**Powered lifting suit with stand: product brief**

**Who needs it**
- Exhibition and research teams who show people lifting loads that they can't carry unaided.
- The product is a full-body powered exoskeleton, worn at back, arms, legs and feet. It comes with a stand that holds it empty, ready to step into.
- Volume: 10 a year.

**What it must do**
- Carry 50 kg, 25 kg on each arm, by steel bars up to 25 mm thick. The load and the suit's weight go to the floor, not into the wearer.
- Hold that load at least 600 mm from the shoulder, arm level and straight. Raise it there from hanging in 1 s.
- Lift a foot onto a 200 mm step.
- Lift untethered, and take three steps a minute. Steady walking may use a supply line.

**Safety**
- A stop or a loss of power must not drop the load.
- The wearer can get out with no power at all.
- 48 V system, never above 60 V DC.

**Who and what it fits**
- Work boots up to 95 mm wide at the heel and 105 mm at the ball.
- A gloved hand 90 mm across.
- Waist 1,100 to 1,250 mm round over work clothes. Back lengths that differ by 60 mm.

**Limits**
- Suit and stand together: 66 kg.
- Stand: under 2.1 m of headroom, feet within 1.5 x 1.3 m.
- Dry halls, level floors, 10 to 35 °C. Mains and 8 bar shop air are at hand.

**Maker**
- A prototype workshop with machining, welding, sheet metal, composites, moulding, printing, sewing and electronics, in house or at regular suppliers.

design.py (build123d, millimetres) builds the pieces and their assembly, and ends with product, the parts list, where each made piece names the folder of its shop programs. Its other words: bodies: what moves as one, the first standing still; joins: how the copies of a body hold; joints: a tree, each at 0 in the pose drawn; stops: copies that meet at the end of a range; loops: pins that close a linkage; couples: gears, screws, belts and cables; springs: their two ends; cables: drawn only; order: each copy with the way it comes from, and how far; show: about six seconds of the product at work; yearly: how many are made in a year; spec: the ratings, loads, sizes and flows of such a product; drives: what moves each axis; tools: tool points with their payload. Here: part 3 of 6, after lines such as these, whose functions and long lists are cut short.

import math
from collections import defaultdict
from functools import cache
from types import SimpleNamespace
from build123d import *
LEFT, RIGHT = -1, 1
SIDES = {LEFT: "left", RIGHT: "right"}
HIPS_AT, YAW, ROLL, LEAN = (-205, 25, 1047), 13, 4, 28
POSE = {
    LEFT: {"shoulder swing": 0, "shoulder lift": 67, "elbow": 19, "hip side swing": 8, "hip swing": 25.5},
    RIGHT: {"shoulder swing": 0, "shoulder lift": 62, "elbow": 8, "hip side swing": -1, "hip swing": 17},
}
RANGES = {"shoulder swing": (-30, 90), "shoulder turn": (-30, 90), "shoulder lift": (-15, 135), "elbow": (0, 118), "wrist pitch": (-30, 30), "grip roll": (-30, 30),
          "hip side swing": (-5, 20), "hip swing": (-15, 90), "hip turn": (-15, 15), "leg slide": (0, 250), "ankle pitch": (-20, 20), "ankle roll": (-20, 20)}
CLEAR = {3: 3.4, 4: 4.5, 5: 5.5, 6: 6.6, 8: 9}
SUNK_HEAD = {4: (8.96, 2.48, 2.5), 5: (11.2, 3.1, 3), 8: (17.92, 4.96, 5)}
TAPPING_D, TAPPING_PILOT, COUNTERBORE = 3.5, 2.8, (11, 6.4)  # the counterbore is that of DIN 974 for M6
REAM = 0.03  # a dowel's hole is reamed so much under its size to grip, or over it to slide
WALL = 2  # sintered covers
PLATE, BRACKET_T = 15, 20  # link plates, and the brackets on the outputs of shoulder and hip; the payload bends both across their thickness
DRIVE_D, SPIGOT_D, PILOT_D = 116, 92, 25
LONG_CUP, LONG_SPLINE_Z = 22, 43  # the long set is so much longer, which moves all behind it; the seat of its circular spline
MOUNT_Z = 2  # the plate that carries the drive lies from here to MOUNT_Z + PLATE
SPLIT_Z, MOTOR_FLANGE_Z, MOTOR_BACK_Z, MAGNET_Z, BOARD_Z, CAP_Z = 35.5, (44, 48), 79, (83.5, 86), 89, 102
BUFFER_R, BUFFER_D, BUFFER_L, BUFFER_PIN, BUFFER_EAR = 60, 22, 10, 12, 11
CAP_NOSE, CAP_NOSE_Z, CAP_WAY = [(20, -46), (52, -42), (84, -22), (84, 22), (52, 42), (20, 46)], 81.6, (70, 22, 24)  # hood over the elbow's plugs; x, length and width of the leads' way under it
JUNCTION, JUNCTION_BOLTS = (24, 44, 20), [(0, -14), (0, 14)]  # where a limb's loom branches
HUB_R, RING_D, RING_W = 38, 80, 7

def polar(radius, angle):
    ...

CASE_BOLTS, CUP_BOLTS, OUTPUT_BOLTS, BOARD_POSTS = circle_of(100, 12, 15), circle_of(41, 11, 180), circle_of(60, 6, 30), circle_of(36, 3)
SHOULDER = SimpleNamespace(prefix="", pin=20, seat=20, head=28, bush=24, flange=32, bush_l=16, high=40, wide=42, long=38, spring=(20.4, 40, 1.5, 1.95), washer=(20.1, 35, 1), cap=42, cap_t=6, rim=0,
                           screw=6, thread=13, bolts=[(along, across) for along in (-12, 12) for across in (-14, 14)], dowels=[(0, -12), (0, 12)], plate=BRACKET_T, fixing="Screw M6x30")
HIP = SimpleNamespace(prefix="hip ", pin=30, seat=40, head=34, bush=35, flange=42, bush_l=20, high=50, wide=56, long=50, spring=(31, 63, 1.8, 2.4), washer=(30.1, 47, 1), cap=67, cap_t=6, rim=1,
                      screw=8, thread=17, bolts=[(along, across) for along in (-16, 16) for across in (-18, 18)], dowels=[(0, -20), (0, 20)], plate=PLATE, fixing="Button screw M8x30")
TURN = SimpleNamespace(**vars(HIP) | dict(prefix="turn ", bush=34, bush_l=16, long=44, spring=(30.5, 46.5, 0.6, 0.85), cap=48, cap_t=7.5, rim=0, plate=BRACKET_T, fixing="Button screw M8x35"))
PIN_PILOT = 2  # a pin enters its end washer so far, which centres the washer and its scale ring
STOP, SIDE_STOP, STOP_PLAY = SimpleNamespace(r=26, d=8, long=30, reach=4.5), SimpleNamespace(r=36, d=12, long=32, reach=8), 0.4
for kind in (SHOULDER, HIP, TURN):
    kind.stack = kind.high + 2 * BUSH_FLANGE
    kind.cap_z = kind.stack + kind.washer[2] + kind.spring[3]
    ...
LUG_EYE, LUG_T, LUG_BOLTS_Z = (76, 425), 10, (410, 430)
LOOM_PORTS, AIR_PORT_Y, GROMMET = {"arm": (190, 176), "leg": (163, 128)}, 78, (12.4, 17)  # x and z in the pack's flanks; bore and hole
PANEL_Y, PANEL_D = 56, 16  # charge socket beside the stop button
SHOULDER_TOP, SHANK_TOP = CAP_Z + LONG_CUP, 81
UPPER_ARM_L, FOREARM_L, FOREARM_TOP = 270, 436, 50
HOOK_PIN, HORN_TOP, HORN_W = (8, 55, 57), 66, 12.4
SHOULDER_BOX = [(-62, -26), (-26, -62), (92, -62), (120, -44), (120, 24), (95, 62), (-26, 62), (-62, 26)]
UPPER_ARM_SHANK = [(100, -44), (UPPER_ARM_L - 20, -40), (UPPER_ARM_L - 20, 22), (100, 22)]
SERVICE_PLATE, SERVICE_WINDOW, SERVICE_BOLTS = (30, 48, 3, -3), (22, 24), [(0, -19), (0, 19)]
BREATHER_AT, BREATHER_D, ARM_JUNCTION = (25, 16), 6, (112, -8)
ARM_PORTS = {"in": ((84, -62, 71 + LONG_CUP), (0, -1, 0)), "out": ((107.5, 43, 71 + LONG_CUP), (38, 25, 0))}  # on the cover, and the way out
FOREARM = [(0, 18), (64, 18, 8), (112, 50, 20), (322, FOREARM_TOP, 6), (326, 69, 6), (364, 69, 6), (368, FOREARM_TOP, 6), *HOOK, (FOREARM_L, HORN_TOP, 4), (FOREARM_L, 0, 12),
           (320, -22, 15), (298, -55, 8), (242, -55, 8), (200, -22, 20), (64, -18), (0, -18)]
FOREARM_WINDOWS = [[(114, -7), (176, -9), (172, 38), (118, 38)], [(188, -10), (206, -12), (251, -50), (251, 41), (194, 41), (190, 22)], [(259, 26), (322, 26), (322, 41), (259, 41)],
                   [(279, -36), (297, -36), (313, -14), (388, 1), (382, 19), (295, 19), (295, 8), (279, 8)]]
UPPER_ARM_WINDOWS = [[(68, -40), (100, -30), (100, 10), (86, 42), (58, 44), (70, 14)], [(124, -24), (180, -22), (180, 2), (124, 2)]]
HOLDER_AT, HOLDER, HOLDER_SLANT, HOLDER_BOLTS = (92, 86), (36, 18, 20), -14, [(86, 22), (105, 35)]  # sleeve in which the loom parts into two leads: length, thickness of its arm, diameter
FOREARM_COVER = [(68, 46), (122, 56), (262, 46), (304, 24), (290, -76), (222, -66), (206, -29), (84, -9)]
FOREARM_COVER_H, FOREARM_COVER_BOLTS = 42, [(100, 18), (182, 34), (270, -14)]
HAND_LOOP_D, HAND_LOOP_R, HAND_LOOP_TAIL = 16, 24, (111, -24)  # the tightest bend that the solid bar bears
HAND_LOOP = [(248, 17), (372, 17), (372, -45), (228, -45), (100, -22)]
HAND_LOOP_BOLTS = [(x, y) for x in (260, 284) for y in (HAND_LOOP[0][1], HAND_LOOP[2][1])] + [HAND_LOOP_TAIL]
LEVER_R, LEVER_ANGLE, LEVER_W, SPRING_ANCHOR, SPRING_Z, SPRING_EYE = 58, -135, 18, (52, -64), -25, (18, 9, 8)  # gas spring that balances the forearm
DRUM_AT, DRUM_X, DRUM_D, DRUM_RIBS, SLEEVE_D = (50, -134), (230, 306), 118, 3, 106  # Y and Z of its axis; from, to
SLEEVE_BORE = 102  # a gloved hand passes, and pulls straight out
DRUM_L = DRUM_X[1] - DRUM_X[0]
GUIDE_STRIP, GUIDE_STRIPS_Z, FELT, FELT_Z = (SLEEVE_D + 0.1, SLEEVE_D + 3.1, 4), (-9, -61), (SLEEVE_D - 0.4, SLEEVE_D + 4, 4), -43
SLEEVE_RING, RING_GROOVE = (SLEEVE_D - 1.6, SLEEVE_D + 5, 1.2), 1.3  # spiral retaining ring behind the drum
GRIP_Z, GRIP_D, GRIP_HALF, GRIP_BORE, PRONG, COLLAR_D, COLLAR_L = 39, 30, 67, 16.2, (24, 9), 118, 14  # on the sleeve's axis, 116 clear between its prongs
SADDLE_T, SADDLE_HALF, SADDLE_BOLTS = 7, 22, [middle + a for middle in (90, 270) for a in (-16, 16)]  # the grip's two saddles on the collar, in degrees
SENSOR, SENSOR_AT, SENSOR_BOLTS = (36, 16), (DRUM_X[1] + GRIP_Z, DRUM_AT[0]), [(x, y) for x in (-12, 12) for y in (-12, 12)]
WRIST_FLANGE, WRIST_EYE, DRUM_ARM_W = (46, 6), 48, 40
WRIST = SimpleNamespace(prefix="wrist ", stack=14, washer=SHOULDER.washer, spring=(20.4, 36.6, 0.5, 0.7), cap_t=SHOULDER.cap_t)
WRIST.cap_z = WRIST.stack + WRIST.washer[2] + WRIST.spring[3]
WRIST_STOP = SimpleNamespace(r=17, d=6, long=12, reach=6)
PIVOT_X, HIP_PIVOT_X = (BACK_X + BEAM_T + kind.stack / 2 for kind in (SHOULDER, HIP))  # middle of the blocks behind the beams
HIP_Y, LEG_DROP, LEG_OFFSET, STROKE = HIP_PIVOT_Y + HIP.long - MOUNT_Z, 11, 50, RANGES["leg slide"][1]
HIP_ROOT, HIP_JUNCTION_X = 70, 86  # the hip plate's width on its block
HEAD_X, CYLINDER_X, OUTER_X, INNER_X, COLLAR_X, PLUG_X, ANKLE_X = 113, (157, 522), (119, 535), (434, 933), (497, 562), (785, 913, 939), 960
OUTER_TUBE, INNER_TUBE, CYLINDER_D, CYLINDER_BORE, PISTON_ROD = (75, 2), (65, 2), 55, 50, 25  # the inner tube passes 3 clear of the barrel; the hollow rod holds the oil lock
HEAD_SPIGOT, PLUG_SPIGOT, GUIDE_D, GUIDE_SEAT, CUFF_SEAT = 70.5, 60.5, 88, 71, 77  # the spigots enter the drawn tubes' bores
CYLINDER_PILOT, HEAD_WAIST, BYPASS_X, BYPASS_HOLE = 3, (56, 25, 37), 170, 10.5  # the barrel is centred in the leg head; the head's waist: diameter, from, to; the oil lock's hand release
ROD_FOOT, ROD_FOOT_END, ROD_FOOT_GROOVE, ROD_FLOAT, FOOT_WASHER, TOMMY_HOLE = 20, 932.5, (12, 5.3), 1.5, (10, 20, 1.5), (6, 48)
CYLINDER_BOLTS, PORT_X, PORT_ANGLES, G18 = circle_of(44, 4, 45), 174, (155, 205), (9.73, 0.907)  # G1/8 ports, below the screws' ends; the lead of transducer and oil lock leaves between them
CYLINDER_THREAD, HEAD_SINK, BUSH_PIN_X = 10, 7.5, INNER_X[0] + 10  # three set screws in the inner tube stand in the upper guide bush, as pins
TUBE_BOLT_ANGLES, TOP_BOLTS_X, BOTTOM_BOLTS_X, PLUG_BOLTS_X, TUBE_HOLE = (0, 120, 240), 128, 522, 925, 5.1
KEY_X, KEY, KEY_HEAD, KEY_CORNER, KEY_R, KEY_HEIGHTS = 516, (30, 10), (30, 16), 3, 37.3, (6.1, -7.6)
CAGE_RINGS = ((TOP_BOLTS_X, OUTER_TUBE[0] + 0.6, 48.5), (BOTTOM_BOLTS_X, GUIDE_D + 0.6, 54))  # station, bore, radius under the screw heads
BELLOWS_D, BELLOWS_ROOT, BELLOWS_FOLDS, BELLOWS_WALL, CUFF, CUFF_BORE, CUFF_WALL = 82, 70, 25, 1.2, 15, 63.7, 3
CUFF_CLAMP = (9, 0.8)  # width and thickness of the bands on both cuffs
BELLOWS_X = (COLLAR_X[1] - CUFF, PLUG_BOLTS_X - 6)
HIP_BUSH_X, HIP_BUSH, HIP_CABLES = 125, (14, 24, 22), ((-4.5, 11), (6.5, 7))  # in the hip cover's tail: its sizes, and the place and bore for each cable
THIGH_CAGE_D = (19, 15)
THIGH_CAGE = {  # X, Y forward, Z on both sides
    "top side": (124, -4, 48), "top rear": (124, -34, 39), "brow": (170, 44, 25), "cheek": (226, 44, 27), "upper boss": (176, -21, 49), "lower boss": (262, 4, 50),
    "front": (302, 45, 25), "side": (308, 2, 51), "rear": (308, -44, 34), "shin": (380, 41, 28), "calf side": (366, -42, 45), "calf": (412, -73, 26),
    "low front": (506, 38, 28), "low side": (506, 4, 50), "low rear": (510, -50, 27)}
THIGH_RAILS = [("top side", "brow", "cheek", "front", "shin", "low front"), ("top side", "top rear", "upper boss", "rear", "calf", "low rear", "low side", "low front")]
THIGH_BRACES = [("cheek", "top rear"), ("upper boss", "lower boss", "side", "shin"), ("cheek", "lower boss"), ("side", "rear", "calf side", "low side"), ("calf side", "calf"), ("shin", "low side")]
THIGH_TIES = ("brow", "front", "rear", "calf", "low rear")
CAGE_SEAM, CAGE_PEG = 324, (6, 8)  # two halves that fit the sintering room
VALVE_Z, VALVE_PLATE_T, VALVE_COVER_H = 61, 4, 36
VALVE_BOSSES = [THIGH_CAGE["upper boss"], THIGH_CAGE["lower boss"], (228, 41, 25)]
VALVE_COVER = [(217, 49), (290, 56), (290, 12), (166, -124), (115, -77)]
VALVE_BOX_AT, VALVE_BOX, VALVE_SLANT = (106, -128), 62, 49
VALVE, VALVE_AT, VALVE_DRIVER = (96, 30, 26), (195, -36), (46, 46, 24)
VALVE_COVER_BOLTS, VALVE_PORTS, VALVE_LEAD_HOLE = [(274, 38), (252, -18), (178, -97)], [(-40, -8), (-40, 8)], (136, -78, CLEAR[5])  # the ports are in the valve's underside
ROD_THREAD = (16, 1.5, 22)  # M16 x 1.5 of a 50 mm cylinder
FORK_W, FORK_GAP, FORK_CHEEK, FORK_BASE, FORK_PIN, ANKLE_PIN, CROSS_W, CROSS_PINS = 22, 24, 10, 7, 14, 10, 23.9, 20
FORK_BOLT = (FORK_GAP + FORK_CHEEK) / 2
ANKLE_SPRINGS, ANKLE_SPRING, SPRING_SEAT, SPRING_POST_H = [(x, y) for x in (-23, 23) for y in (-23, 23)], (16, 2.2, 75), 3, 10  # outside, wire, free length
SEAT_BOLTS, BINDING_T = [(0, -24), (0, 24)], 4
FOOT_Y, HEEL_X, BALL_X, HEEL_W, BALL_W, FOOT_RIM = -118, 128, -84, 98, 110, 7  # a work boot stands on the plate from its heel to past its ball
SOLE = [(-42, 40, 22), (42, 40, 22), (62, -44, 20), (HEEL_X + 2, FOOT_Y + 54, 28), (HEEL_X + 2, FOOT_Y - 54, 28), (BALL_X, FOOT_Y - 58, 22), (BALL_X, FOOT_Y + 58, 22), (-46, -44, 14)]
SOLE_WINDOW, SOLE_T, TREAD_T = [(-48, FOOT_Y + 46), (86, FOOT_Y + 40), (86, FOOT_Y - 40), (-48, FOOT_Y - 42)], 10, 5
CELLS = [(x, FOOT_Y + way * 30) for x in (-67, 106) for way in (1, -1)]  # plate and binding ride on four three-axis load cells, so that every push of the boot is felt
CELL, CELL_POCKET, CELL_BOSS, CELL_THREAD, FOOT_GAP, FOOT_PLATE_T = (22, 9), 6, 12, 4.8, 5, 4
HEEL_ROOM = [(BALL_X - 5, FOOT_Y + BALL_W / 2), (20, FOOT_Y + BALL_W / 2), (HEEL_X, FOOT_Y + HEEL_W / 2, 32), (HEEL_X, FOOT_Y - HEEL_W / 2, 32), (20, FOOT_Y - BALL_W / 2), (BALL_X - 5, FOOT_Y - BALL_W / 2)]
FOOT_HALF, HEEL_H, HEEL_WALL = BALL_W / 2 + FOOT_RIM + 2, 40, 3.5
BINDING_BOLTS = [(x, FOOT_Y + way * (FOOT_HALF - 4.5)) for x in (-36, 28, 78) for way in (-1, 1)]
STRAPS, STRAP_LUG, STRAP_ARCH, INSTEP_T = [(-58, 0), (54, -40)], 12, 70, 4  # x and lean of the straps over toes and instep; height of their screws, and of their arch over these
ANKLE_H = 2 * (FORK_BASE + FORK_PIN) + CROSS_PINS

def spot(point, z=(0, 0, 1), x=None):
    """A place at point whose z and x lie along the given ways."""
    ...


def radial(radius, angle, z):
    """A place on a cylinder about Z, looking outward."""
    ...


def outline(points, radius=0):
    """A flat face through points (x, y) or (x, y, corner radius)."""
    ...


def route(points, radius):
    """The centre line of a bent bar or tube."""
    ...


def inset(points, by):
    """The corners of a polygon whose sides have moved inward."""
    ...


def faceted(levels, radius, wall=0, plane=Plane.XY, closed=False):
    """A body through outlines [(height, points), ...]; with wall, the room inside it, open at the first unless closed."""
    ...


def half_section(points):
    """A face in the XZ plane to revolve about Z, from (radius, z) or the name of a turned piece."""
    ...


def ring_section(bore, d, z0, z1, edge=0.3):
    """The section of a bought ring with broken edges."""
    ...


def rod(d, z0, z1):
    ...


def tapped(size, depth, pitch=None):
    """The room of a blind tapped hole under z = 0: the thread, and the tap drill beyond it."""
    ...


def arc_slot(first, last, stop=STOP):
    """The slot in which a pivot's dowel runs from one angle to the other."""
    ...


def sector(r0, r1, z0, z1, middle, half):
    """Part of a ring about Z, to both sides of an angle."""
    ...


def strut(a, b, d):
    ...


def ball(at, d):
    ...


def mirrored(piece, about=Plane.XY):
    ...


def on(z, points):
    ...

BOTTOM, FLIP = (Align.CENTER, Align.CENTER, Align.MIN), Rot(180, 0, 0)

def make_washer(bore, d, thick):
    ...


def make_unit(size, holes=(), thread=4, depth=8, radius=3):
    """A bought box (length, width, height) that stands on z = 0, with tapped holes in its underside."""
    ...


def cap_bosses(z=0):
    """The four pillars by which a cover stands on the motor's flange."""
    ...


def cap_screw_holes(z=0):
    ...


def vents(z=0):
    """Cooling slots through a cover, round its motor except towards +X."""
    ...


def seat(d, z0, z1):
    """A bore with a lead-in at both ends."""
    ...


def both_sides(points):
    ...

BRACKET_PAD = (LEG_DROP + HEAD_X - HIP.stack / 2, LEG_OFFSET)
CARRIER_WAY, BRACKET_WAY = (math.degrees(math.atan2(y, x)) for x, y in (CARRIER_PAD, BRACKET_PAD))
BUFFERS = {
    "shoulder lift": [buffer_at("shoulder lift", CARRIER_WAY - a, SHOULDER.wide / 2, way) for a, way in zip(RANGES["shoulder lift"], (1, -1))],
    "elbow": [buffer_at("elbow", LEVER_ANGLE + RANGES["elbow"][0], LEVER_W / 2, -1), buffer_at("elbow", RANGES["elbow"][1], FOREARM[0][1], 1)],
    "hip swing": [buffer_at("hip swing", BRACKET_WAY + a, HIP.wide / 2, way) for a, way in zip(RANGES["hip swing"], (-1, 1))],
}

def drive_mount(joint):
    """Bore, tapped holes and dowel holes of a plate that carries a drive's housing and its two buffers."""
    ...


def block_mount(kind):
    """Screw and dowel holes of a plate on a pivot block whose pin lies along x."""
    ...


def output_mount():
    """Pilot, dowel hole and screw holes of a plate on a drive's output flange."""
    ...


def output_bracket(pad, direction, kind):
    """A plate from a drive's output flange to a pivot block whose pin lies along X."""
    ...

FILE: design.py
@cache
def make_leg_bracket_right():
    """z = 0 looks at the wearer's hip, so the heads of the output's screws are sunk."""
    with BuildPart() as part:
        add(output_bracket(BRACKET_PAD, BRACKET_WAY, TURN))
        with Locations(*OUTPUT_BOLTS):
            Cylinder(COUNTERBORE[0] / 2, COUNTERBORE[1], align=BOTTOM, mode=Mode.SUBTRACT)
    return part.part


def make_leg_bracket_left():
    return mirrored(make_leg_bracket_right())


HIP_JUNCTION_BOLTS = [(y, -HIP_JUNCTION_X) for _, y in JUNCTION_BOLTS]
ARM_JUNCTION_BOLTS = [(ARM_JUNCTION[0] + x, ARM_JUNCTION[1] + y) for x, y in JUNCTION_BOLTS]


def make_hip_plate():
    with BuildPart() as part:
        with BuildSketch():
            Circle(DRIVE_D / 2 + 2)
            add(outline(both_sides([(52, -25), (HIP_ROOT / 2, 60 - HIP_PIVOT_X, 60), (HIP_ROOT / 2, -HIP_PIVOT_X - HIP.high / 2, 10)])))
            with Locations(*BUFFERS["hip swing"]):
                Circle(BUFFER_EAR)
        extrude(amount=PLATE)
        add(drive_mount("hip swing"), mode=Mode.SUBTRACT)
        with Locations(*HIP_JUNCTION_BOLTS):
            Hole(CLEAR[4] / 2)
        with Locations(Pos(0, -HIP_PIVOT_X) * Rot(0, 0, 90)):
            add(block_mount(HIP), mode=Mode.SUBTRACT)
    return part.part


UPPER_ARM_COVER_BOLT = (190, -26)
ARM_BUFFERS = BUFFERS["shoulder lift"] + [(UPPER_ARM_L + x, y) for x, y in BUFFERS["elbow"]]


def make_upper_arm():
    with BuildPart() as part:
        with BuildSketch():
            add(outline(inset(SHOULDER_BOX, 1), 10))
            add(outline(inset(UPPER_ARM_SHANK, 1)))
            with Locations((UPPER_ARM_L, 0)):
                Circle(DRIVE_D / 2 + 2)
            with Locations(SPRING_ANCHOR):
                Circle(12)
            with Locations(*ARM_BUFFERS):
                Circle(BUFFER_EAR)
            for window in UPPER_ARM_WINDOWS:
                add(outline(window, 7), mode=Mode.SUBTRACT)
        extrude(amount=PLATE)
        add(drive_mount("shoulder lift"), mode=Mode.SUBTRACT)
        with Locations((UPPER_ARM_L, 0)):
            add(drive_mount("elbow"), mode=Mode.SUBTRACT)
        with Locations(SPRING_ANCHOR):
            Hole(6 / 2)
        with Locations(UPPER_ARM_COVER_BOLT):
            Hole(4 / 2)
        with Locations(*ARM_JUNCTION_BOLTS):
            Hole(CLEAR[4] / 2)
    return part.part

def make_forearm():
    with BuildPart() as part:
        with BuildSketch():
            Circle(HUB_R)
            add(outline(FOREARM))
            SlotCenterPoint(polar(LEVER_R / 2, LEVER_ANGLE), polar(LEVER_R, LEVER_ANGLE), LEVER_W)
            with Locations(HAND_LOOP_TAIL):
                Circle(HAND_LOOP_D / 2)
            for window in FOREARM_WINDOWS:
                add(outline(window, 5), mode=Mode.SUBTRACT)
        extrude(amount=PLATE)
        add(output_mount(), mode=Mode.SUBTRACT)
        with Locations(polar(LEVER_R, LEVER_ANGLE)):
            Hole(6 / 2)
        with Locations(*HAND_LOOP_BOLTS):
            Hole(5 / 2)
        with Locations(*FOREARM_COVER_BOLTS, *HOLDER_BOLTS):
            Hole(4 / 2)
        add(spot((FOREARM_L, HOOK_PIN[2], PLATE / 2), (1, 0, 0)) * rod(HOOK_PIN[0] + 0.2, -HOOK_PIN[1] - 7, 1), mode=Mode.SUBTRACT)  # through both horns
        with Locations(*[(SENSOR_AT[0] + x, SENSOR_AT[1] + y) for x, y in SENSOR_BOLTS]):
            Hole(CLEAR[4] / 2)
    return part.part


# ---------------------------------------------------------------- arm covers and hand, drawn for the right side

def pillar(point, z0, z1):
    """A boss for an M4 screw whose head lies 4 above the plate, and its holes."""
    return Pos(*point) * rod(13, z0, z1), [Pos(*point) * rod(CLEAR[4], z0, z1), Pos(*point) * rod(8.4, z0 + 4, z1 + 1)]


@cache
def make_upper_arm_cover_right():
    z0 = MOUNT_Z + PLATE
    box = [(z0, SHOULDER_BOX), (SHOULDER_TOP - 16, SHOULDER_BOX), (SHOULDER_TOP, inset(SHOULDER_BOX, 11))]
    shank = [(z0, UPPER_ARM_SHANK), (SHANK_TOP - 14, UPPER_ARM_SHANK), (SHANK_TOP, inset(UPPER_ARM_SHANK, 12))]
    boss, holes = pillar(UPPER_ARM_COVER_BOLT, z0, SHANK_TOP)
    x = SERVICE_PLATE[3]
    screws = [Pos(x + u, v, SHOULDER_TOP) for u, v in SERVICE_BOLTS]
    with BuildPart() as part:
        add([faceted(box, 8), faceted(shank, 4)])
        add(Pos(UPPER_ARM_L, 0) * rod(DRIVE_D + 4, 0, CAP_Z), mode=Mode.SUBTRACT)
        add(faceted(box, 8, WALL).cut(*cap_bosses(LONG_CUP), *[at * rod(8, -7.5, 0) for at in screws]), mode=Mode.SUBTRACT)
        add(faceted(shank, 4, WALL).cut(boss), mode=Mode.SUBTRACT)
        add(cap_screw_holes(LONG_CUP) + holes + [at * rod(TAPPING_PILOT, -8, 0) for at in screws], mode=Mode.SUBTRACT)
        with BuildSketch(Plane.XY.offset(SHOULDER_TOP)):  # raised panel
            add(outline([(34, -42), (84, -42), (98, -30), (98, 18), (84, 42), (34, 42)], 4))
        extrude(amount=2.5)
        with Locations((x, 0, SHOULDER_TOP)):  # window over the board's programming pads
            Box(*SERVICE_WINDOW, 4 * WALL, mode=Mode.SUBTRACT)
        add([spot(*port) * rod(GROMMET[1], -6, 1) for port in ARM_PORTS.values()], mode=Mode.SUBTRACT)
        with Locations((*BREATHER_AT, SHOULDER_TOP)):
            Hole(BREATHER_D / 2, 2 * WALL)
        with Locations((UPPER_ARM_L - CAP_WAY[0] + 2, 0, SHANK_TOP)):  # the elbow's leads
            Box(CAP_WAY[1] + 4, CAP_WAY[2], 4 * WALL, mode=Mode.SUBTRACT)
        for k in range(4):  # vents
            with Locations((128 + 14 * k, -10, SHANK_TOP)):
                Box(5, 24, 4 * WALL, mode=Mode.SUBTRACT)
    return part.part


def make_upper_arm_cover_left():
    return mirrored(make_upper_arm_cover_right())


def make_breather():
    """Push-in vent plug; z = 0 is the face of the cover."""
    r = BREATHER_D / 2 + 0.04
    with BuildPart() as part:
        revolve(half_section([(1.5, -4), (r - 0.4, -4), (r, -3), (r, 0), (5, 0), (5, 2.5, 1.5), (0, 3), (0, 1), (1.5, 1)]), Axis.Z)
    return part.part


def make_loom_holder():
    """Suits both forearms; z = 0 is its middle."""
    (long, thick, d), sleeve = HOLDER, spot((*HOLDER_AT, 0), (*polar(1, HOLDER_SLANT), 0))
    with BuildPart() as part:
        with BuildSketch():
            SlotCenterPoint([(u + v) / 2 for u, v in zip(*HOLDER_BOLTS)], HOLDER_BOLTS[1], 12)
            add(outline([(HOLDER_AT[0] - 4, HOLDER_BOLTS[0][1] + 3), (HOLDER_AT[0] + 8, HOLDER_BOLTS[1][1] - 3), (HOLDER_AT[0] + 8, HOLDER_AT[1] - 2), (HOLDER_AT[0] - 4, HOLDER_AT[1])]))
        extrude(amount=thick / 2, both=True)
        add([sleeve * rod(d, -long / 2, long / 2), sleeve * rod(d + 3, -long / 2, 6 - long / 2)])
        add(sleeve * rod(GROMMET[0], -long, long), mode=Mode.SUBTRACT)
        with Locations(*HOLDER_BOLTS):
            Hole(CLEAR[4] / 2)
    return part.part


def make_service_plate():
    with BuildPart() as part:
        with BuildSketch():
            RectangleRounded(*SERVICE_PLATE[:2], 2)
            with Locations(*SERVICE_BOLTS):
                Circle(2, mode=Mode.SUBTRACT)
        extrude(amount=SERVICE_PLATE[2])
    return part.part


@cache
def make_forearm_cover_right():
    top = FOREARM_COVER_H
    levels = [(0, FOREARM_COVER), (top - 12, FOREARM_COVER), (top, inset(FOREARM_COVER, 9))]
    pillars = [pillar(point, 0, top) for point in FOREARM_COVER_BOLTS]
    with BuildPart() as part:
        add(faceted(levels, 5))
        add(faceted(levels, 5, WALL).cut(*[boss for boss, _ in pillars]), mode=Mode.SUBTRACT)
        add([hole for _, holes in pillars for hole in holes], mode=Mode.SUBTRACT)
        with BuildSketch():  # the hand loop passes under the rim
            for a, b in zip(HAND_LOOP, HAND_LOOP[1:]):
                SlotCenterPoint([(u + v) / 2 for u, v in zip(a, b)], b, HAND_LOOP_D + 1.6)
        extrude(amount=HAND_LOOP_D + 1, mode=Mode.SUBTRACT)
        with BuildSketch(Plane.XY.offset(top)):  # stiffening rib
            add(outline([(116, 22), (170, 22), (196, 12), (282, 6), (282, 14), (198, 20), (172, 28), (122, 34)]))
        extrude(amount=2)
    return part.part


def make_forearm_cover_left():
    return mirrored(make_forearm_cover_right())


@cache
def make_hand_loop_right():
    path = route(HAND_LOOP, HAND_LOOP_R)
    with BuildPart() as part:
        with BuildSketch(Plane(path @ 0, z_dir=path % 0, x_dir=(0, 0, -1))):
            Circle(HAND_LOOP_D / 2)
        sweep(path=path)
        with Locations(*on(HAND_LOOP_D / 2, HAND_LOOP_BOLTS)):
            CounterSinkHole(CLEAR[5] / 2, SUNK_HEAD[5][0] / 2, counter_sink_angle=90)
    return part.part


def make_hand_loop_left():
    return mirrored(make_hand_loop_right())


DRUM_AXIS = spot((DRUM_X[1], *DRUM_AT), (1, 0, 0), (0, 1, 0))  # z toward the hand, x to the front of the arm


WRIST_Z = -PLATE - SENSOR[1] - WRIST_FLANGE[1]  # the face of the pivot's flange


@cache
def make_wrist_drum_right():
    r, pitch, reach = DRUM_D / 2, (DRUM_L - 25) / DRUM_RIBS, RANGES["grip roll"][1]
    ribs = [p for k in range(DRUM_RIBS) for p in ((r, -k * pitch, 1), (r, 3.5 - (k + 1) * pitch, 1), (r - 2, 3.5 - (k + 1) * pitch), (r - 2, -(k + 1) * pitch))]
    rim, lug = COLLAR_D / 2 + SADDLE_T, 90 - SADDLE_HALF - reach
    (x, y), end, under, root = SENSOR_AT, DRUM_X[1] - 2, WRIST_Z - WRIST.stack, DRUM_AT[1] + r - 8
    with BuildPart() as part:
        add(DRUM_AXIS * Solid.revolve(half_section([(0, 0), *ribs, (r, -DRUM_RIBS * pitch, 1), (r, 12 - DRUM_L, 20), (r - 3, -DRUM_L), (0, -DRUM_L)]), 360, Axis.Z))
        with BuildSketch(Plane.XZ.offset(-y)):  # the arm to the pivot
            add(outline([(x, WRIST_Z), (end - 12, WRIST_Z, 20), (end - 40, root), (end, root), (end, under, 10), (x, under)]))
        extrude(amount=DRUM_ARM_W / 2, both=True)
        add(Pos(x, y) * rod(WRIST_EYE, under, WRIST_Z))
        add(Pos(x, y) * seat(SHOULDER.pin + 0.2, under, WRIST_Z), mode=Mode.SUBTRACT)
        extrude(Pos(x, y, WRIST_Z) * arc_slot(*[180 + a for a in RANGES["wrist pitch"]], WRIST_STOP), -WRIST_STOP.reach - 0.5, mode=Mode.SUBTRACT)
        add([DRUM_AXIS * sector(r - 4, rim, -7, -0.5, 180, lug), DRUM_AXIS * sector(COLLAR_D / 2 + 0.6, rim, -1, 8, 180, lug)])  # the grip's saddles stop on this lug
        add([DRUM_AXIS * rod(SLEEVE_D + 1, -DRUM_L - 1, 1), DRUM_AXIS * rod(FELT[1], FELT_Z, FELT_Z + FELT[2])], mode=Mode.SUBTRACT)
        add([DRUM_AXIS * rod(GUIDE_STRIP[1], z - 0.2, z + GUIDE_STRIP[2] + 0.2) for z in GUIDE_STRIPS_Z], mode=Mode.SUBTRACT)
    return part.part


def make_wrist_drum_left():
    return mirrored(make_wrist_drum_right())


RING_GROOVE_Z = (-DRUM_L - 0.3 - RING_GROOVE, -DRUM_L - 0.3)


def make_wrist_sleeve():
    with BuildPart() as part:
        revolve(half_section("wrist sleeve"), Axis.Z)
        add(rod(COLLAR_D, *RING_GROOVE_Z) - rod(SLEEVE_RING[0], *RING_GROOVE_Z), mode=Mode.SUBTRACT)
        add([radial(0, angle, COLLAR_L / 2) * rod(4, SLEEVE_BORE / 2 - 1, COLLAR_D) for angle in SADDLE_BOLTS], mode=Mode.SUBTRACT)
    return part.part


def make_wrist_pivot():
    """z = 0 is the face of its flange, and its stop dowel stands toward -x."""
    thick = WRIST_FLANGE[1]
    with BuildPart() as part:
        revolve(half_section("wrist pivot"), Axis.Z)
        add([Pos(0, 0, WRIST.cap_z + PIN_PILOT) * tapped(8, 16), Pos(-WRIST_STOP.r, 0) * rod(WRIST_STOP.d - REAM, -thick, 0)], mode=Mode.SUBTRACT)
        for point in SENSOR_BOLTS:
            add(Pos(point) * Solid.revolve(half_section([(0, 0), (SUNK_HEAD[4][0] / 2, 0), (CLEAR[4] / 2, (CLEAR[4] - SUNK_HEAD[4][0]) / 2), (CLEAR[4] / 2, -thick), (0, -thick)]), 360, Axis.Z), mode=Mode.SUBTRACT)
    return part.part


GRIP_AXIS = spot((0, 0, GRIP_Z), (0, -1, 0), (1, 0, 0))  # z toward the thumb


def make_grip():
    """Handle on two prongs, each with a saddle on the collar, in the coordinates of the wrist sleeve; turned round, it suits the other hand."""
    r, (wide, thick) = COLLAR_D / 2, PRONG
    with BuildPart() as part:
        for way in (-1, 1):
            add(sector(r - 1, r + SADDLE_T, 1, COLLAR_L - 1, 90 * way, SADDLE_HALF))
            with BuildSketch(Plane.XZ.offset(way * GRIP_HALF)):
                add(outline([(-wide / 2, 1), (wide / 2, 1), (wide / 2, GRIP_Z), (-wide / 2, GRIP_Z)]))
                with Locations((0, GRIP_Z)):
                    Circle(GRIP_D / 2)
            extrude(amount=-way * thick)
        add(rod(COLLAR_D, 0, COLLAR_L + 1), mode=Mode.SUBTRACT)
        half = GRIP_HALF - thick + 1
        add(GRIP_AXIS * Solid.revolve(half_section([(0, -half), (GRIP_D / 2 - 2, -half), (GRIP_D / 2, 0, 300), (GRIP_D / 2 - 2, half), (0, half)]), 360, Axis.Z))
        add(GRIP_AXIS * rod(GRIP_BORE, -GRIP_HALF, GRIP_HALF), mode=Mode.SUBTRACT)
        add(Pos(0, 0, GRIP_Z) * rod(12.3, 0, 20), mode=Mode.SUBTRACT)  # enabling switch
        add(spot((0, GRIP_HALF - thick / 2, GRIP_Z), (1, 0, 0)) * rod(5.5, -GRIP_D, GRIP_D), mode=Mode.SUBTRACT)  # the switches' lead
        for angle in SADDLE_BOLTS:
            add([radial(r + SADDLE_T - 1, angle, COLLAR_L / 2) * hole for hole in (rod(CLEAR[4], -SADDLE_T, 0), rod(8.2, 0, 6))], mode=Mode.SUBTRACT)
    return part.part


def make_thumb_stop():
    """16 mm mushroom button; z = 0 is the end of the grip."""
    r = PANEL_D / 2
    with BuildPart() as part:
        revolve(half_section([(0, -28), (r, -28), (r, 0), (11, 0), (11, 3), (6, 3), (6, 8), (14, 8), (14, 15, 4), (0, 16)]), Axis.Z)
    return part.part


def make_grip_switch():
    with BuildPart() as part:
        revolve(half_section([(0, -14), (6, -14), (6, 0), (7.5, 0), (7.5, 1.5), (5, 1.5), (5, 4, 1.5), (0, 4)]), Axis.Z)
    return part.part


def make_hook_pin():
    """Ball-lock pin; z = 0 is the end of the forearm, and its balls stand out behind the inner horn."""
    r, grip = HOOK_PIN[0] / 2, -HOOK_PIN[1]
    with BuildPart() as part:
        revolve(half_section([(0, grip - 7), (r - 1, grip - 7), (r, grip - 6), (r, grip - 2), (r + 0.4, grip), (r, grip), (r, 0), (8, 0), (8, 9), (4, 9), (4, 13), (0, 13)]), Axis.Z)
    return part.part


def make_force_sensor():
    with BuildPart() as part:
        add(make_unit((SENSOR[0], SENSOR[0], SENSOR[1]), SENSOR_BOLTS, 4, 7.5))
        with Locations(*on(SENSOR[1], SENSOR_BOLTS)):
            Hole(2, 7.5)
    return part.part


def make_long_spring_post():
    with BuildPart() as part:
        revolve(half_section("long spring post"), Axis.Z)
    return part.part


def make_short_spring_post():
    with BuildPart() as part:
        revolve(half_section("short spring post"), Axis.Z)
    return part.part


def lever_pin(elbow):
    """Where the balancer's rod takes hold of the forearm, in the upper arm's coordinates."""
    return Vector(UPPER_ARM_L, 0) + Vector(polar(LEVER_R, LEVER_ANGLE + elbow))


BALANCER_SHUT, BALANCER_OPEN = ((lever_pin(a) - Vector(SPRING_ANCHOR)).length for a in RANGES["elbow"])


def make_balancer_half(body):
    """Gas spring: the tube reaches along +x from its eye, the rod along -x from its own."""
    d, bore, wide = SPRING_EYE
    along = Rot(0, 90, 0)
    with BuildPart() as part:
        Cylinder(d / 2, wide)
        if body:
            add([along * rod(7, 0, 13), along * rod(19, 12, 152)])
            add(along * rod(10.1, 14, 152), mode=Mode.SUBTRACT)
        else:
            add([along * rod(7, -13, 0), along * rod(10, -157, -12)])
        Hole(bore / 2)
    return part.part


# ---------------------------------------------------------------- leg; tubes and turned pieces have z down the leg and x forward

def make_hip_cover():
    """In drive coordinates, its tail along X."""
    z0, top, r = MOUNT_Z + PLATE, CAP_Z + LONG_CUP, DRIVE_D / 2 + 3.5
    nose = [polar(r / math.cos(math.radians(7.5)), 82.5 + 15 * k) for k in range(14)]
    crown = nose + [(92, -34), (92, 34)]
    levels, slots = [(z0, nose + [(132, -26), (132, 26)]), (top - 10, crown), (top, inset(crown, 7))], vents(LONG_CUP)
    with BuildPart() as part:
        add(faceted(levels, 8))
        add(faceted(levels, 8, WALL).cut(*cap_bosses(LONG_CUP)), mode=Mode.SUBTRACT)
        add(cap_screw_holes(LONG_CUP) + slots, mode=Mode.SUBTRACT)
        with Locations((HIP_BUSH_X, 0, z0)):  # the loom comes in from behind
            Box(36, *HIP_BUSH[1:], align=BOTTOM, mode=Mode.SUBTRACT)
        with BuildSketch(Plane.XY.offset(top)):
            add(outline([(-26, -32), (56, -22), (56, 22), (-26, 32)], 8))
        extrude(amount=1.5)
    return part.part


def make_twin_grommet():
    with BuildPart() as part:
        Box(*HIP_BUSH, align=BOTTOM)
        for y, d in HIP_CABLES:
            add(spot((0, y, HIP_BUSH[2] / 2), (1, 0, 0)) * rod(d, -HIP_BUSH[0], HIP_BUSH[0]), mode=Mode.SUBTRACT)
    return part.part


def make_small_grommet():
    """z = 0 is the face of the wall."""
    with BuildPart() as part:
        revolve(half_section([(1.6, -4), (CLEAR[5] / 2 + 0.15, -4), (CLEAR[5] / 2 + 0.15, 0), (4.5, 0), (4.5, 2, 1), (1.6, 2)]), Axis.Z)
    return part.part


def make_leg_head():
    """z = 0 is its top; the slot of the hip turn lies along y, on both sides, so that it suits either leg."""
    low, (waist, *span) = CYLINDER_X[0] - HEAD_X, HEAD_WAIST
    with BuildPart() as part:
        revolve(half_section("leg head"), Axis.Z)
        add(rod(OUTER_TUBE[0], *span) - rod(waist, *span), mode=Mode.SUBTRACT)
        for middle in (90, 270):
            extrude(arc_slot(*[middle + a for a in RANGES["hip turn"]]), STOP.reach + 0.5, mode=Mode.SUBTRACT)
        for x, y in CYLINDER_BOLTS:
            add([Pos(x, y) * rod(CLEAR[5], 0, low), Pos(x, y) * rod(9.5, 0, HEAD_SINK)], mode=Mode.SUBTRACT)
        for angle in TUBE_BOLT_ANGLES:
            add(radial(HEAD_SPIGOT / 2, angle, TOP_BOLTS_X - HEAD_X) * Pos(0, 0, 1) * tapped(5, 9), mode=Mode.SUBTRACT)
    return part.part


OUTER_TUBE_HOLES = [(CLEAR[5], TUBE_BOLT_ANGLES, TOP_BOLTS_X), (CLEAR[5], (180,), PORT_X), (14, PORT_ANGLES, PORT_X), (BYPASS_HOLE, (0,), BYPASS_X), (TUBE_HOLE, TUBE_BOLT_ANGLES, BOTTOM_BOLTS_X)]


def key_window(size, play, travel=0):
    """An opening for the guide key, in the plane through the leg's axis; the key lies toward -x."""
    return Plane.YZ * Pos(0, KEY_X + travel / 2) * outline([(x * (size[1] + play) / 2, y * (size[0] + play + travel) / 2) for x, y in ((-1, -1), (1, -1), (1, 1), (-1, 1))], KEY_CORNER + play / 2)


KEY_WINDOWS = {"collar": key_window(KEY_HEAD, 0.1), "outer tube": key_window(KEY, 0.2), "inner tube": Pos(0, 0, -1) * key_window(KEY, 0.2, STROKE + 2)}


def make_outer_tube():
    d, wall = OUTER_TUBE
    with BuildPart() as part:
        add(rod(d, *OUTER_X) - rod(d - 2 * wall, *OUTER_X))
        for size, angles, z in OUTER_TUBE_HOLES:
            add([radial(d / 2, angle, z) * rod(size, -6, 1) for angle in angles], mode=Mode.SUBTRACT)
        extrude(KEY_WINDOWS["outer tube"], -d, mode=Mode.SUBTRACT)
    return part.part


def make_inner_tube():
    d, wall = INNER_TUBE
    with BuildPart() as part:
        add(rod(d, *INNER_X) - rod(d - 2 * wall, *INNER_X))
        extrude(KEY_WINDOWS["inner tube"], -d, mode=Mode.SUBTRACT)
        add([radial(d / 2, angle, PLUG_BOLTS_X) * rod(TUBE_HOLE, -4, 1) for angle in TUBE_BOLT_ANGLES], mode=Mode.SUBTRACT)
        add([radial(d / 2, angle, BUSH_PIN_X) * rod(3, -4, 1) for angle in TUBE_BOLT_ANGLES], mode=Mode.SUBTRACT)
    return part.part


def make_guide_collar():
    """Its three screws go on into the outer tube's holes, as pins."""
    with BuildPart() as part:
        revolve(half_section("guide collar"), Axis.Z)
        add([radial(GUIDE_D / 2, angle, BOTTOM_BOLTS_X) * rod(5, -10, 1) for angle in TUBE_BOLT_ANGLES], mode=Mode.SUBTRACT)
        extrude(KEY_WINDOWS["collar"], -GUIDE_D, mode=Mode.SUBTRACT)
    return part.part


def make_guide_key():
    """z = 0 is the underside of its head; x lies along the leg."""
    with BuildPart() as part:
        for size, height in zip((KEY_HEAD, KEY), KEY_HEIGHTS):
            with BuildSketch():
                RectangleRounded(*size, KEY_CORNER)
            extrude(amount=height)
    return part.part


def make_lower_guide_bush():
    with BuildPart() as part:
        revolve(half_section("lower guide bush"), Axis.Z)
    return part.part


def make_upper_guide_bush():
    with BuildPart() as part:
        revolve(half_section("upper guide bush"), Axis.Z)
        add([radial(INNER_TUBE[0] / 2, angle, BUSH_PIN_X) * rod(3.1, -1, 4) for angle in TUBE_BOLT_ANGLES], mode=Mode.SUBTRACT)
    return part.part


def make_rod_foot():
    (size, pitch, depth), (root, wide), (hole, along) = ROD_THREAD, ROD_FOOT_GROOVE, TOMMY_HOLE
    span = (PLUG_BOLTS_X - wide / 2, PLUG_BOLTS_X + wide / 2)
    with BuildPart() as part:
        revolve(half_section("rod foot"), Axis.Z)
        add(Pos(0, 0, PLUG_X[0]) * FLIP * tapped(size, depth + 3, pitch), mode=Mode.SUBTRACT)
        add([rod(PISTON_ROD, *span) - rod(root, *span), radial(0, 0, PLUG_X[0] + along) * rod(hole, -ROD_FOOT, ROD_FOOT)], mode=Mode.SUBTRACT)
    return part.part


FOOT_POCKET = (ROD_FOOT + 2 * ROD_FLOAT, PLUG_X[1], ROD_FOOT_END + FOOT_WASHER[2])


def make_shank_plug():
    _, top, end = PLUG_X
    with BuildPart() as part:
        revolve(half_section("shank plug"), Axis.Z)
        add([rod(*FOOT_POCKET)] + [Pos(0, way * FORK_BOLT) * rod(CLEAR[5], top, end) for way in (-1, 1)], mode=Mode.SUBTRACT)
        add([radial(0, angle, PLUG_BOLTS_X) * rod(5, 0, PLUG_SPIGOT) for angle in TUBE_BOLT_ANGLES], mode=Mode.SUBTRACT)  # the screws stand in the inner tube's holes, as pins
        add([Pos(x, y) * rod(ANKLE_SPRING[0] + 0.5, end - SPRING_SEAT, end) for x, y in ANKLE_SPRINGS], mode=Mode.SUBTRACT)
    return part.part


CYLINDER_PORTS = [radial(CYLINDER_D / 2, angle, z) for angle, z in (*((a, PORT_X) for a in PORT_ANGLES), (0, BYPASS_X))]
PISTON_X = (CYLINDER_X[0] + STROKE + 30, CYLINDER_X[0] + STROKE + 60)


def make_cylinder_body():
    with BuildPart() as part:
        revolve(ring_section(PISTON_ROD + 0.1, CYLINDER_D, *CYLINDER_X, 1), Axis.Z)
        add(rod(PISTON_ROD + 4, CYLINDER_X[0], PISTON_X[0] - STROKE))
        add(rod(CYLINDER_BORE, PISTON_X[0] - STROKE, PISTON_X[1]), mode=Mode.SUBTRACT)
        for x, y in CYLINDER_BOLTS:
            add(Pos(x, y) * rod(5, CYLINDER_X[0], CYLINDER_X[0] + CYLINDER_THREAD), mode=Mode.SUBTRACT)
        add([port * rod(G18[0], -7, 1) for port in CYLINDER_PORTS], mode=Mode.SUBTRACT)
    return part.part


def make_cylinder_rod():
    with BuildPart() as part:
        add([rod(CYLINDER_BORE - 0.1, *PISTON_X), rod(PISTON_ROD, PISTON_X[1], PLUG_X[0]), rod(ROD_THREAD[0], PLUG_X[0], PLUG_X[0] + ROD_THREAD[2])])
    return part.part


def make_air_fitting():
    """Push-in fitting, G1/8 to 8 mm tube."""
    with BuildPart() as part:
        revolve(half_section([(2.5, -5.5), (G18[0] / 2, -5.5), (G18[0] / 2, 0), (6.5, 0), (6.5, 16), (5, 16), (5, 18), (6.5, 18), (6.5, 20), (4, 20), (4, 4), (2.5, 4)]), Axis.Z)
    return part.part


def make_bypass_valve():
    """Needle valve with a long stem; z = 0 is the face of its port."""
    r = G18[0] / 2
    with BuildPart() as part:
        revolve(half_section([(0, -5.5), (r, -5.5), (r, 0), (4, 0), (4, 27), (8, 27), (8, 35, 1.5), (0, 35)]), Axis.Z)
    return part.part


def make_bellows():
    """From z = 0 at the cuff on the guide collar to the cuff that is stretched onto the inner tube."""
    top, low, cuff = 0, BELLOWS_X[1] - BELLOWS_X[0], CUFF_BORE / 2
    first, last = top + CUFF + 2, low - CUFF - 2
    pitch, crest, root = (last - first) / BELLOWS_FOLDS, BELLOWS_D / 2, BELLOWS_ROOT / 2
    folds = [(r, first + (k + f) * pitch) for k in range(BELLOWS_FOLDS) for r, f in ((root, 0.08), (crest, 0.42), (crest, 0.58), (root, 0.92))][1:]
    outside = [(CUFF_SEAT / 2 + BELLOWS_WALL, top), (CUFF_SEAT / 2 + BELLOWS_WALL, first), *folds]
    seat = [(cuff + CUFF_WALL, last + 2), (cuff + CUFF_WALL, low), (cuff, low), (cuff, last + 2)]
    with BuildPart() as part:
        revolve(half_section(outside + seat + [(r - BELLOWS_WALL, z) for r, z in outside[::-1]]), Axis.Z)
    return part.part


CUFF_BANDS = {"Upper cuff clamp": CUFF_SEAT + 2 * BELLOWS_WALL, "Lower cuff clamp": CUFF_BORE + 2 * CUFF_WALL}


def make_cuff_clamp(bore):
    """A band without an ear, wrapped round the cuff and hooked shut."""
    wide, thick = CUFF_CLAMP
    return make_washer(bore, bore + 2 * thick, wide)


@cache
def thigh_cage():
    """Tube lattice round the leg's cylinder, alike on both sides."""
    nodes = {(name, side): Vector(y, side * z, x) for name, (x, y, z) in THIGH_CAGE.items() for side in SIDES}
    thick, thin = THIGH_CAGE_D
    with BuildPart() as part:
        add([ball(at, thick + 2) for at in nodes.values()])
        for chains, d in ((THIGH_RAILS, thick), (THIGH_BRACES, thin)):
            add([strut(nodes[a, side], nodes[b, side], d) for chain in chains for a, b in zip(chain, chain[1:]) for side in SIDES])
        add([strut(nodes[name, LEFT], nodes[name, RIGHT], thin + 1) for name in THIGH_TIES])
        for z, bore, seat_r in CAGE_RINGS:
            add(rod(bore + 10, z - 9, z + 9))
            add([radial(seat_r, angle, z) * rod(13, -9, 0) for angle in TUBE_BOLT_ANGLES])
        add(radial(0, 0, BYPASS_X) * rod(BYPASS_HOLE + 10, 0, THIGH_CAGE["brow"][1] + 9))
        add(rod(CAGE_RINGS[0][1], HEAD_X - 10, COLLAR_X[0]), mode=Mode.SUBTRACT)
        add(rod(CAGE_RINGS[1][1], COLLAR_X[0] - 2, COLLAR_X[1]), mode=Mode.SUBTRACT)
        for z, _, seat_r in CAGE_RINGS:
            for angle in TUBE_BOLT_ANGLES:
                add([radial(seat_r, angle, z) * hole for hole in (rod(CLEAR[5], -14, 0), rod(11, 0, 20))], mode=Mode.SUBTRACT)
        add(radial(0, 0, BYPASS_X) * rod(BYPASS_HOLE, 0, GUIDE_D), mode=Mode.SUBTRACT)
    return part.part


def cage_pegs(play):
    """Four pegs stand in the seam, in the rails that cross it."""
    pegs, (d, length) = [], CAGE_PEG
    for names in (("front", "shin"), ("rear", "calf")):
        a, b = (Vector(THIGH_CAGE[name]) for name in names)
        at = a + (b - a) * ((CAGE_SEAM + length / 2 - a.X) / (b.X - a.X))
        pegs += [Pos(at.Y, side * at.Z) * rod(d + play, CAGE_SEAM, CAGE_SEAM + length + play) for side in SIDES]
    return pegs


@cache
def make_upper_thigh_cage_right():
    with BuildPart() as part:
        add(thigh_cage())
        split(bisect_by=Plane.XY.offset(CAGE_SEAM), keep=Keep.BOTTOM)
        add(cage_pegs(0))
        for x, y, z in VALVE_BOSSES:  # they carry the valve plate
            face = spot((y, VALVE_Z, x), (0, 1, 0))
            add(face * rod(12, z - VALVE_Z + 2, 0))
            add(face * rod(TAPPING_PILOT, -15, 0), mode=Mode.SUBTRACT)
    return part.part


def make_upper_thigh_cage_left():
    return mirrored(make_upper_thigh_cage_right(), Plane.XZ)


def make_lower_thigh_cage():
    with BuildPart() as part:
        add(thigh_cage())
        split(bisect_by=Plane.XY.offset(CAGE_SEAM), keep=Keep.TOP)
        add(cage_pegs(0.5), mode=Mode.SUBTRACT)
    return part.part


VALVE_FRAME, DRIVER_FRAME = Pos(*VALVE_AT) * Rot(0, 0, VALVE_SLANT), Pos(*VALVE_BOX_AT) * Rot(0, 0, VALVE_SLANT)
VALVE_BOLTS, VALVE_DRIVER_BOLTS = [(-12, 0), (36, 0)], [(-15, 0), (15, 0)]
VALVE_BOX_RIM = [tuple((DRIVER_FRAME * Pos(x, y * VALVE_BOX / 2)).position)[:2] for x, y in ((-VALVE_BOX / 2, -1), (VALVE_BOX / 2 + 22, -1), (VALVE_BOX / 2 + 22, 1), (-VALVE_BOX / 2, 1))]


def make_valve_plate():
    with BuildPart() as part:
        with BuildSketch():
            add(outline(VALVE_COVER, 5))
            add(outline(VALVE_BOX_RIM, 5))
            with Locations(VALVE_FRAME):  # for the valve's two fittings
                SlotCenterPoint((VALVE_PORTS[0][0], 0), VALVE_PORTS[0], 17, mode=Mode.SUBTRACT)
            with Locations(VALVE_LEAD_HOLE[:2]):
                Circle(VALVE_LEAD_HOLE[2] / 2, mode=Mode.SUBTRACT)
        extrude(amount=VALVE_PLATE_T)
        with Locations(*VALVE_COVER_BOLTS):
            Hole(4 / 2)
        with Locations(*[boss[:2] for boss in VALVE_BOSSES], *[VALVE_FRAME * Pos(x, y) for x, y in VALVE_BOLTS], *[DRIVER_FRAME * Pos(x, y) for x, y in VALVE_DRIVER_BOLTS]):
            Hole(CLEAR[4] / 2)
    return part.part


def make_leg_valve():
    with BuildPart() as part:
        add(make_unit(VALVE, VALVE_BOLTS))
        add([Pos(x, y) * rod(G18[0], 0, 7) for x, y in VALVE_PORTS], mode=Mode.SUBTRACT)
    return part.part

@cache
def make_valve_cover_right():
    top = VALVE_COVER_H
    slant = [(0, VALVE_COVER), (top - 11, VALVE_COVER), (top, inset(VALVE_COVER, 11))]
    box = [(0, VALVE_BOX_RIM), (top - 8, VALVE_BOX_RIM), (top - 4, inset(VALVE_BOX_RIM, 4))]
    pillars = [pillar(point, 0, top) for point in VALVE_COVER_BOLTS]
    with BuildPart() as part:
        add([faceted(slant, 5), faceted(box, 5)])
        for levels in (slant, box):
            add(faceted(levels, 5, WALL).cut(*[boss for boss, _ in pillars]), mode=Mode.SUBTRACT)
        add([hole for _, holes in pillars for hole in holes], mode=Mode.SUBTRACT)
        with BuildSketch(Plane.XY.offset(top)):
            with Locations(VALVE_FRAME * Pos(24, 0)):
                SlotOverall(104, 14)
        extrude(amount=2.5)
        for x, y, long, wide in ((-VALVE_BOX / 2, 0, 12, 22), (30, -VALVE_BOX / 2, 16, 12)):  # cables, air tube
            with Locations(DRIVER_FRAME * Pos(x, y)):
                Box(long, wide, 16, align=BOTTOM, mode=Mode.SUBTRACT)
    return part.part


def make_valve_cover_left():
    return mirrored(make_valve_cover_right())


# ---------------------------------------------------------------- ankle and foot, drawn for the right side

def make_ankle_fork():
    """Stands on z = 0; its pin lies along x."""
    pin, half = FORK_BASE + FORK_PIN, FORK_GAP / 2 + FORK_CHEEK
    with BuildPart() as part:
        with BuildSketch(Plane.YZ):
            Rectangle(FORK_W, pin, align=(Align.CENTER, Align.MIN))
            with Locations((0, pin)):
                Circle(FORK_W / 2)
                Circle((ANKLE_PIN - REAM) / 2, mode=Mode.SUBTRACT)
        extrude(amount=half, both=True)
        with Locations((0, 0, FORK_BASE)):
            Box(FORK_GAP, 2 * FORK_W, 3 * pin, align=BOTTOM, mode=Mode.SUBTRACT)
        for way in (-1, 1):
            add(spot((way * FORK_BOLT, 0, 0), (0, 0, -1)) * tapped(5, 11), mode=Mode.SUBTRACT)
    return part.part


def cross_end(reach, half):
    """How far the cross stands beyond a pin, so that its edge meets the fork's base at the end of the range."""
    return round((FORK_PIN - half * math.sin(math.radians(reach))) / math.cos(math.radians(reach)), 2)


def make_ankle_cross():
    """The pitch pin lies along y through the origin, the roll pin along x below it."""
    top = cross_end(RANGES["ankle pitch"][1], CROSS_W / 2)
    low = -CROSS_PINS - cross_end(RANGES["ankle roll"][1], CROSS_W / 2)
    with BuildPart() as part:
        with Locations((0, 0, low)):
            Box(CROSS_W, CROSS_W, top - low, align=BOTTOM)
        for place in (spot((0, 0, 0), (0, 1, 0)), spot((0, 0, -CROSS_PINS), (1, 0, 0))):
            add(place * rod(ANKLE_PIN + REAM, -CROSS_W, CROSS_W), mode=Mode.SUBTRACT)
    return part.part


SPRING_FLOOR = SPRING_POST_H - SPRING_SEAT
SPRING_FITTED = ANKLE_H + SPRING_SEAT - SPRING_FLOOR


def make_ankle_spring():
    d, wire, _ = ANKLE_SPRING
    return make_washer(d - 2 * wire, d, SPRING_FITTED)


def make_spring_seat():
    """Stands round the lower fork, on either sole."""
    with BuildPart() as part:
        with BuildSketch():
            RectangleRounded(68, 68, 11)
            Rectangle(FORK_GAP + 2 * FORK_CHEEK + 1, FORK_W + 1, mode=Mode.SUBTRACT)
        extrude(amount=BINDING_T)
        with Locations(*ANKLE_SPRINGS):
            Cylinder(ANKLE_SPRING[0] / 2 + 2.2, SPRING_POST_H, align=BOTTOM)
        with Locations(*on(SPRING_POST_H, ANKLE_SPRINGS)):
            Hole(ANKLE_SPRING[0] / 2 + 0.25, SPRING_SEAT)
        with Locations(*SEAT_BOLTS):
            Hole(CLEAR[4] / 2)
    return part.part


CELL_WAY_DEPTH, CELL_WAY_END = 5, (44, -26)
CELL_LEADS = [((x, y), (x + math.copysign(26, -x), y)) for x, y in CELLS] + [((CELL_WAY_END[0], FOOT_Y + 36), CELL_WAY_END)]


@cache
def make_sole_right():
    with BuildPart() as part:
        with BuildSketch():
            add(outline(SOLE))
            add(outline(SOLE_WINDOW, 5), mode=Mode.SUBTRACT)
        extrude(amount=-SOLE_T)
        with Locations(*CELLS):
            Hole(CELL[0] / 2 + 0.1, CELL_POCKET)
        with BuildSketch():  # ways for the load cells' leads
            for a, b in CELL_LEADS:
                SlotCenterPoint([(u + v) / 2 for u, v in zip(a, b)], b, 7)
        extrude(amount=-CELL_WAY_DEPTH, mode=Mode.SUBTRACT)
        with Locations(*[spot((x, y, -SOLE_T), (0, 0, -1)) for x, y in [(-FORK_BOLT, 0), (FORK_BOLT, 0), *CELLS]]):
            CounterSinkHole(CLEAR[5] / 2, SUNK_HEAD[5][0] / 2, counter_sink_angle=90)
        with Locations(*SEAT_BOLTS):
            Hole(4 / 2)
    return part.part


def make_sole_left():
    return mirrored(make_sole_right(), Plane.XZ)


CELL_ENDS = [Rot(180, 0, 0), Pos(0, 0, CELL_POCKET + FOOT_GAP)]


def make_load_cell():
    """z = 0 is its underside; the foot plate is screwed to its boss."""
    with BuildPart() as part:
        add([rod(CELL[0], 0, CELL[1]), rod(CELL_BOSS, CELL[1], CELL_POCKET + FOOT_GAP)])
        add([at * rod(5, -CELL_THREAD, 0) for at in CELL_ENDS], mode=Mode.SUBTRACT)
    return part.part


FOOT_PLATE = [(BALL_X, FOOT_Y - FOOT_HALF, 12), (HEEL_X + FOOT_RIM, FOOT_Y - FOOT_HALF, 42), (HEEL_X + FOOT_RIM, FOOT_Y + FOOT_HALF, 42), (BALL_X, FOOT_Y + FOOT_HALF, 12)]


def make_foot_plate():
    """Suits both feet."""
    with BuildPart() as part:
        with BuildSketch():
            add(outline(FOOT_PLATE))
            with Locations((20, FOOT_Y)):
                SlotOverall(136, 56, mode=Mode.SUBTRACT)
        extrude(amount=FOOT_PLATE_T)
        with Locations(*on(FOOT_PLATE_T, CELLS)):
            CounterSinkHole(CLEAR[5] / 2, SUNK_HEAD[5][0] / 2, counter_sink_angle=90)
        with Locations(*BINDING_BOLTS):
            Hole(4 / 2)
    return part.part


def make_foot_gasket():
    """Soft foam that keeps dirt from the cells, without taking their load."""
    with BuildPart() as part:
        with BuildSketch():
            add(outline(inset(FOOT_PLATE, 9), 24))
            with Locations(*CELLS):
                Circle(CELL[0] / 2 + 1, mode=Mode.SUBTRACT)
        extrude(amount=FOOT_GAP)
    return part.part


def make_tread():
    with BuildPart() as part:
        extrude(outline(SOLE), TREAD_T)
    return part.part


@cache
def make_binding_right():
    """Heel cup and lugs for the two straps; z = 0 is the top of the foot plate."""
    cup_x = STRAPS[1][0] + 34
    with BuildPart() as part:
        with BuildSketch():
            add(outline(FOOT_PLATE))
            add(outline(HEEL_ROOM), mode=Mode.SUBTRACT)
        extrude(amount=BINDING_T)
        with BuildSketch():
            add(outline([(*p, 32 + HEEL_WALL) if len(q) > 2 else p for p, q in zip(inset(HEEL_ROOM, -HEEL_WALL), HEEL_ROOM)]))
            add(outline(HEEL_ROOM), mode=Mode.SUBTRACT)
        cup = extrude(amount=HEEL_H, mode=Mode.PRIVATE)
        add(cup & extrude(Plane.XZ * outline([(cup_x - 22, 0), (HEEL_X + 10, 0), (HEEL_X + 10, HEEL_H), (cup_x + 16, HEEL_H, 14), (cup_x - 22, 5)]), 200, mode=Mode.PRIVATE))
        with BuildSketch(Plane.XZ.offset(-FOOT_Y - FOOT_HALF)):  # a fence keeps the boot from the ankle's springs
            add(outline([(-28, 0), (20, 0), (16, 22, 5), (-24, 22, 5)]))
        extrude(amount=HEEL_WALL)
        for x, _ in STRAPS:
            for way in (-1, 1):
                lug = spot((x, FOOT_Y + way * FOOT_HALF, STRAP_LUG), (0, way, 0), (1, 0, 0))
                with Locations(lug * Pos(0, 0, -4.5)):
                    Box(24, 2 * STRAP_LUG, 9)
                add(lug * rod(TAPPING_PILOT, -9, 0), mode=Mode.SUBTRACT)
        with Locations(*BINDING_BOLTS):
            Hole(CLEAR[4] / 2)
    return part.part


def make_binding_left():
    return mirrored(make_binding_right(), Plane.XZ)


def make_instep_strap():
    """Bought ratchet strap of a boot binding; its screws lie along y through the origin."""
    with BuildPart() as part:
        with BuildSketch(Plane.YZ):
            for more, mode in ((INSTEP_T, Mode.ADD), (0, Mode.SUBTRACT)):
                half, top = FOOT_HALF + more, STRAP_ARCH + more
                add(outline([(-half, -8), (half, -8), (half, top, 56 + more), (-half, top, 56 + more)]), mode=mode)
        extrude(amount=11, both=True)
        add(spot((0, 0, 0), (0, 1, 0)) * rod(4, -FOOT_HALF - 5, FOOT_HALF + 5), mode=Mode.SUBTRACT)
    return part.part


# ---------------------------------------------------------------- where every copy goes, and in what order

SUIT = Pos(HIPS_AT) * Rot(0, 0, YAW) * Rot(ROLL, 0, 0) * Rot(0, -LEAN, 0)
SHACKLE = SUIT * Pos(LUG_EYE[0], 0, LUG_EYE[1]) * Rot(0, LEAN, 0)
LINK = spot((0, 0, 0), (0, 1, 0), (0, 0, -1))  # link coordinates in the torso's, for a limb that hangs straight down

places, bodies = defaultdict(list), defaultdict(list, frame=[])
joins, joints, stops, loops, couples, drives, tools, springs, cables = ([] for _ in range(9))
drive_cases, readers = {}, {}


def where(place, point=(0, 0, 0)):
    return [round(v, 3) for v in (place * Pos(point)).position]


def toward(place, way=(0, 0, 1)):
    return [round(v, 6) for v in ((place * Pos(way)).position - place.position).normalized()]


def fit(piece, body, place):
    """Adds one copy to a body and gives its name."""
    places[piece].append(place)
    bodies[body].append(name := f"{piece}-{len(places[piece])}")
    return name


def put(steps, piece, body, place, way=(0, 0, 1), travel=60):
    """Adds a copy, or a list of them, and the step that brings it from way, in its own coordinates."""
    many = place if isinstance(place, list) else [place]
    names = [fit(piece, body, p) for p in many]
    for name, p in zip(names, many):
        step = {"put": [name], "from": toward(p, way), "travel": travel}
        if name != names[0] and math.dist(steps[-1]["from"], step["from"]) < 1e-4:
            steps[-1]["put"].append(name)
        else:
            steps.append(step)
    return names if many is place else names[0]


def put_unit(steps, parts, place, way, travel=60):
    """The fixed and the moving part of a bought unit, as (piece, body), in one step."""
    names = [fit(piece, body, place) for piece, body in parts]
    steps.append({"put": names, "from": toward(place, way), "travel": travel})
    return names


def bring(steps, name, inner, place, way, travel=60):
    """What was built aside goes in as one."""
    steps += [{"group": name, "steps": inner}, {"put": ["@" + name], "from": toward(place, way), "travel": travel}]


def screw(steps, piece, body, frame, points=((0, 0),), z=0):
    return put(steps, piece, body, [frame * Pos(x, y, z) for x, y in points], travel=float(piece.split("x")[-1]) + 6)


def outward(link, side, z=0):
    """Link coordinates turned so that Z points away from the wearer."""
    return link * (FLIP if side == LEFT else Location()) * Pos(0, 0, z)


def flat(link, side, z0, z1):
    """The place of a plate that suits both sides and lies from z0 to z1 outward."""
    return link * Pos(0, 0, min(side * z0, side * z1))


def across(points, side):
    """Points of a link, as outward() sees them."""
    return [(x, side * y) for x, y in points]


def hinge(side, axis, parent, child, place, **more):
    name, now = f"{SIDES[side]} {axis}", POSE[side].get(axis, 0)
    joints.append({"name": name, "type": "hinge", "on": parent, "moves": child, "at": where(place), "axis": toward(place), "range": [a - now for a in RANGES[axis]], **more})
    return name


def stop_at_ends(between):
    stops.extend({"joint": joints[-1]["name"], "at": end, "between": list(between)} for end in joints[-1]["range"])


UP, DOWN, ALONG = (0, 0, 1), (0, 0, -1), (1, 0, 0)
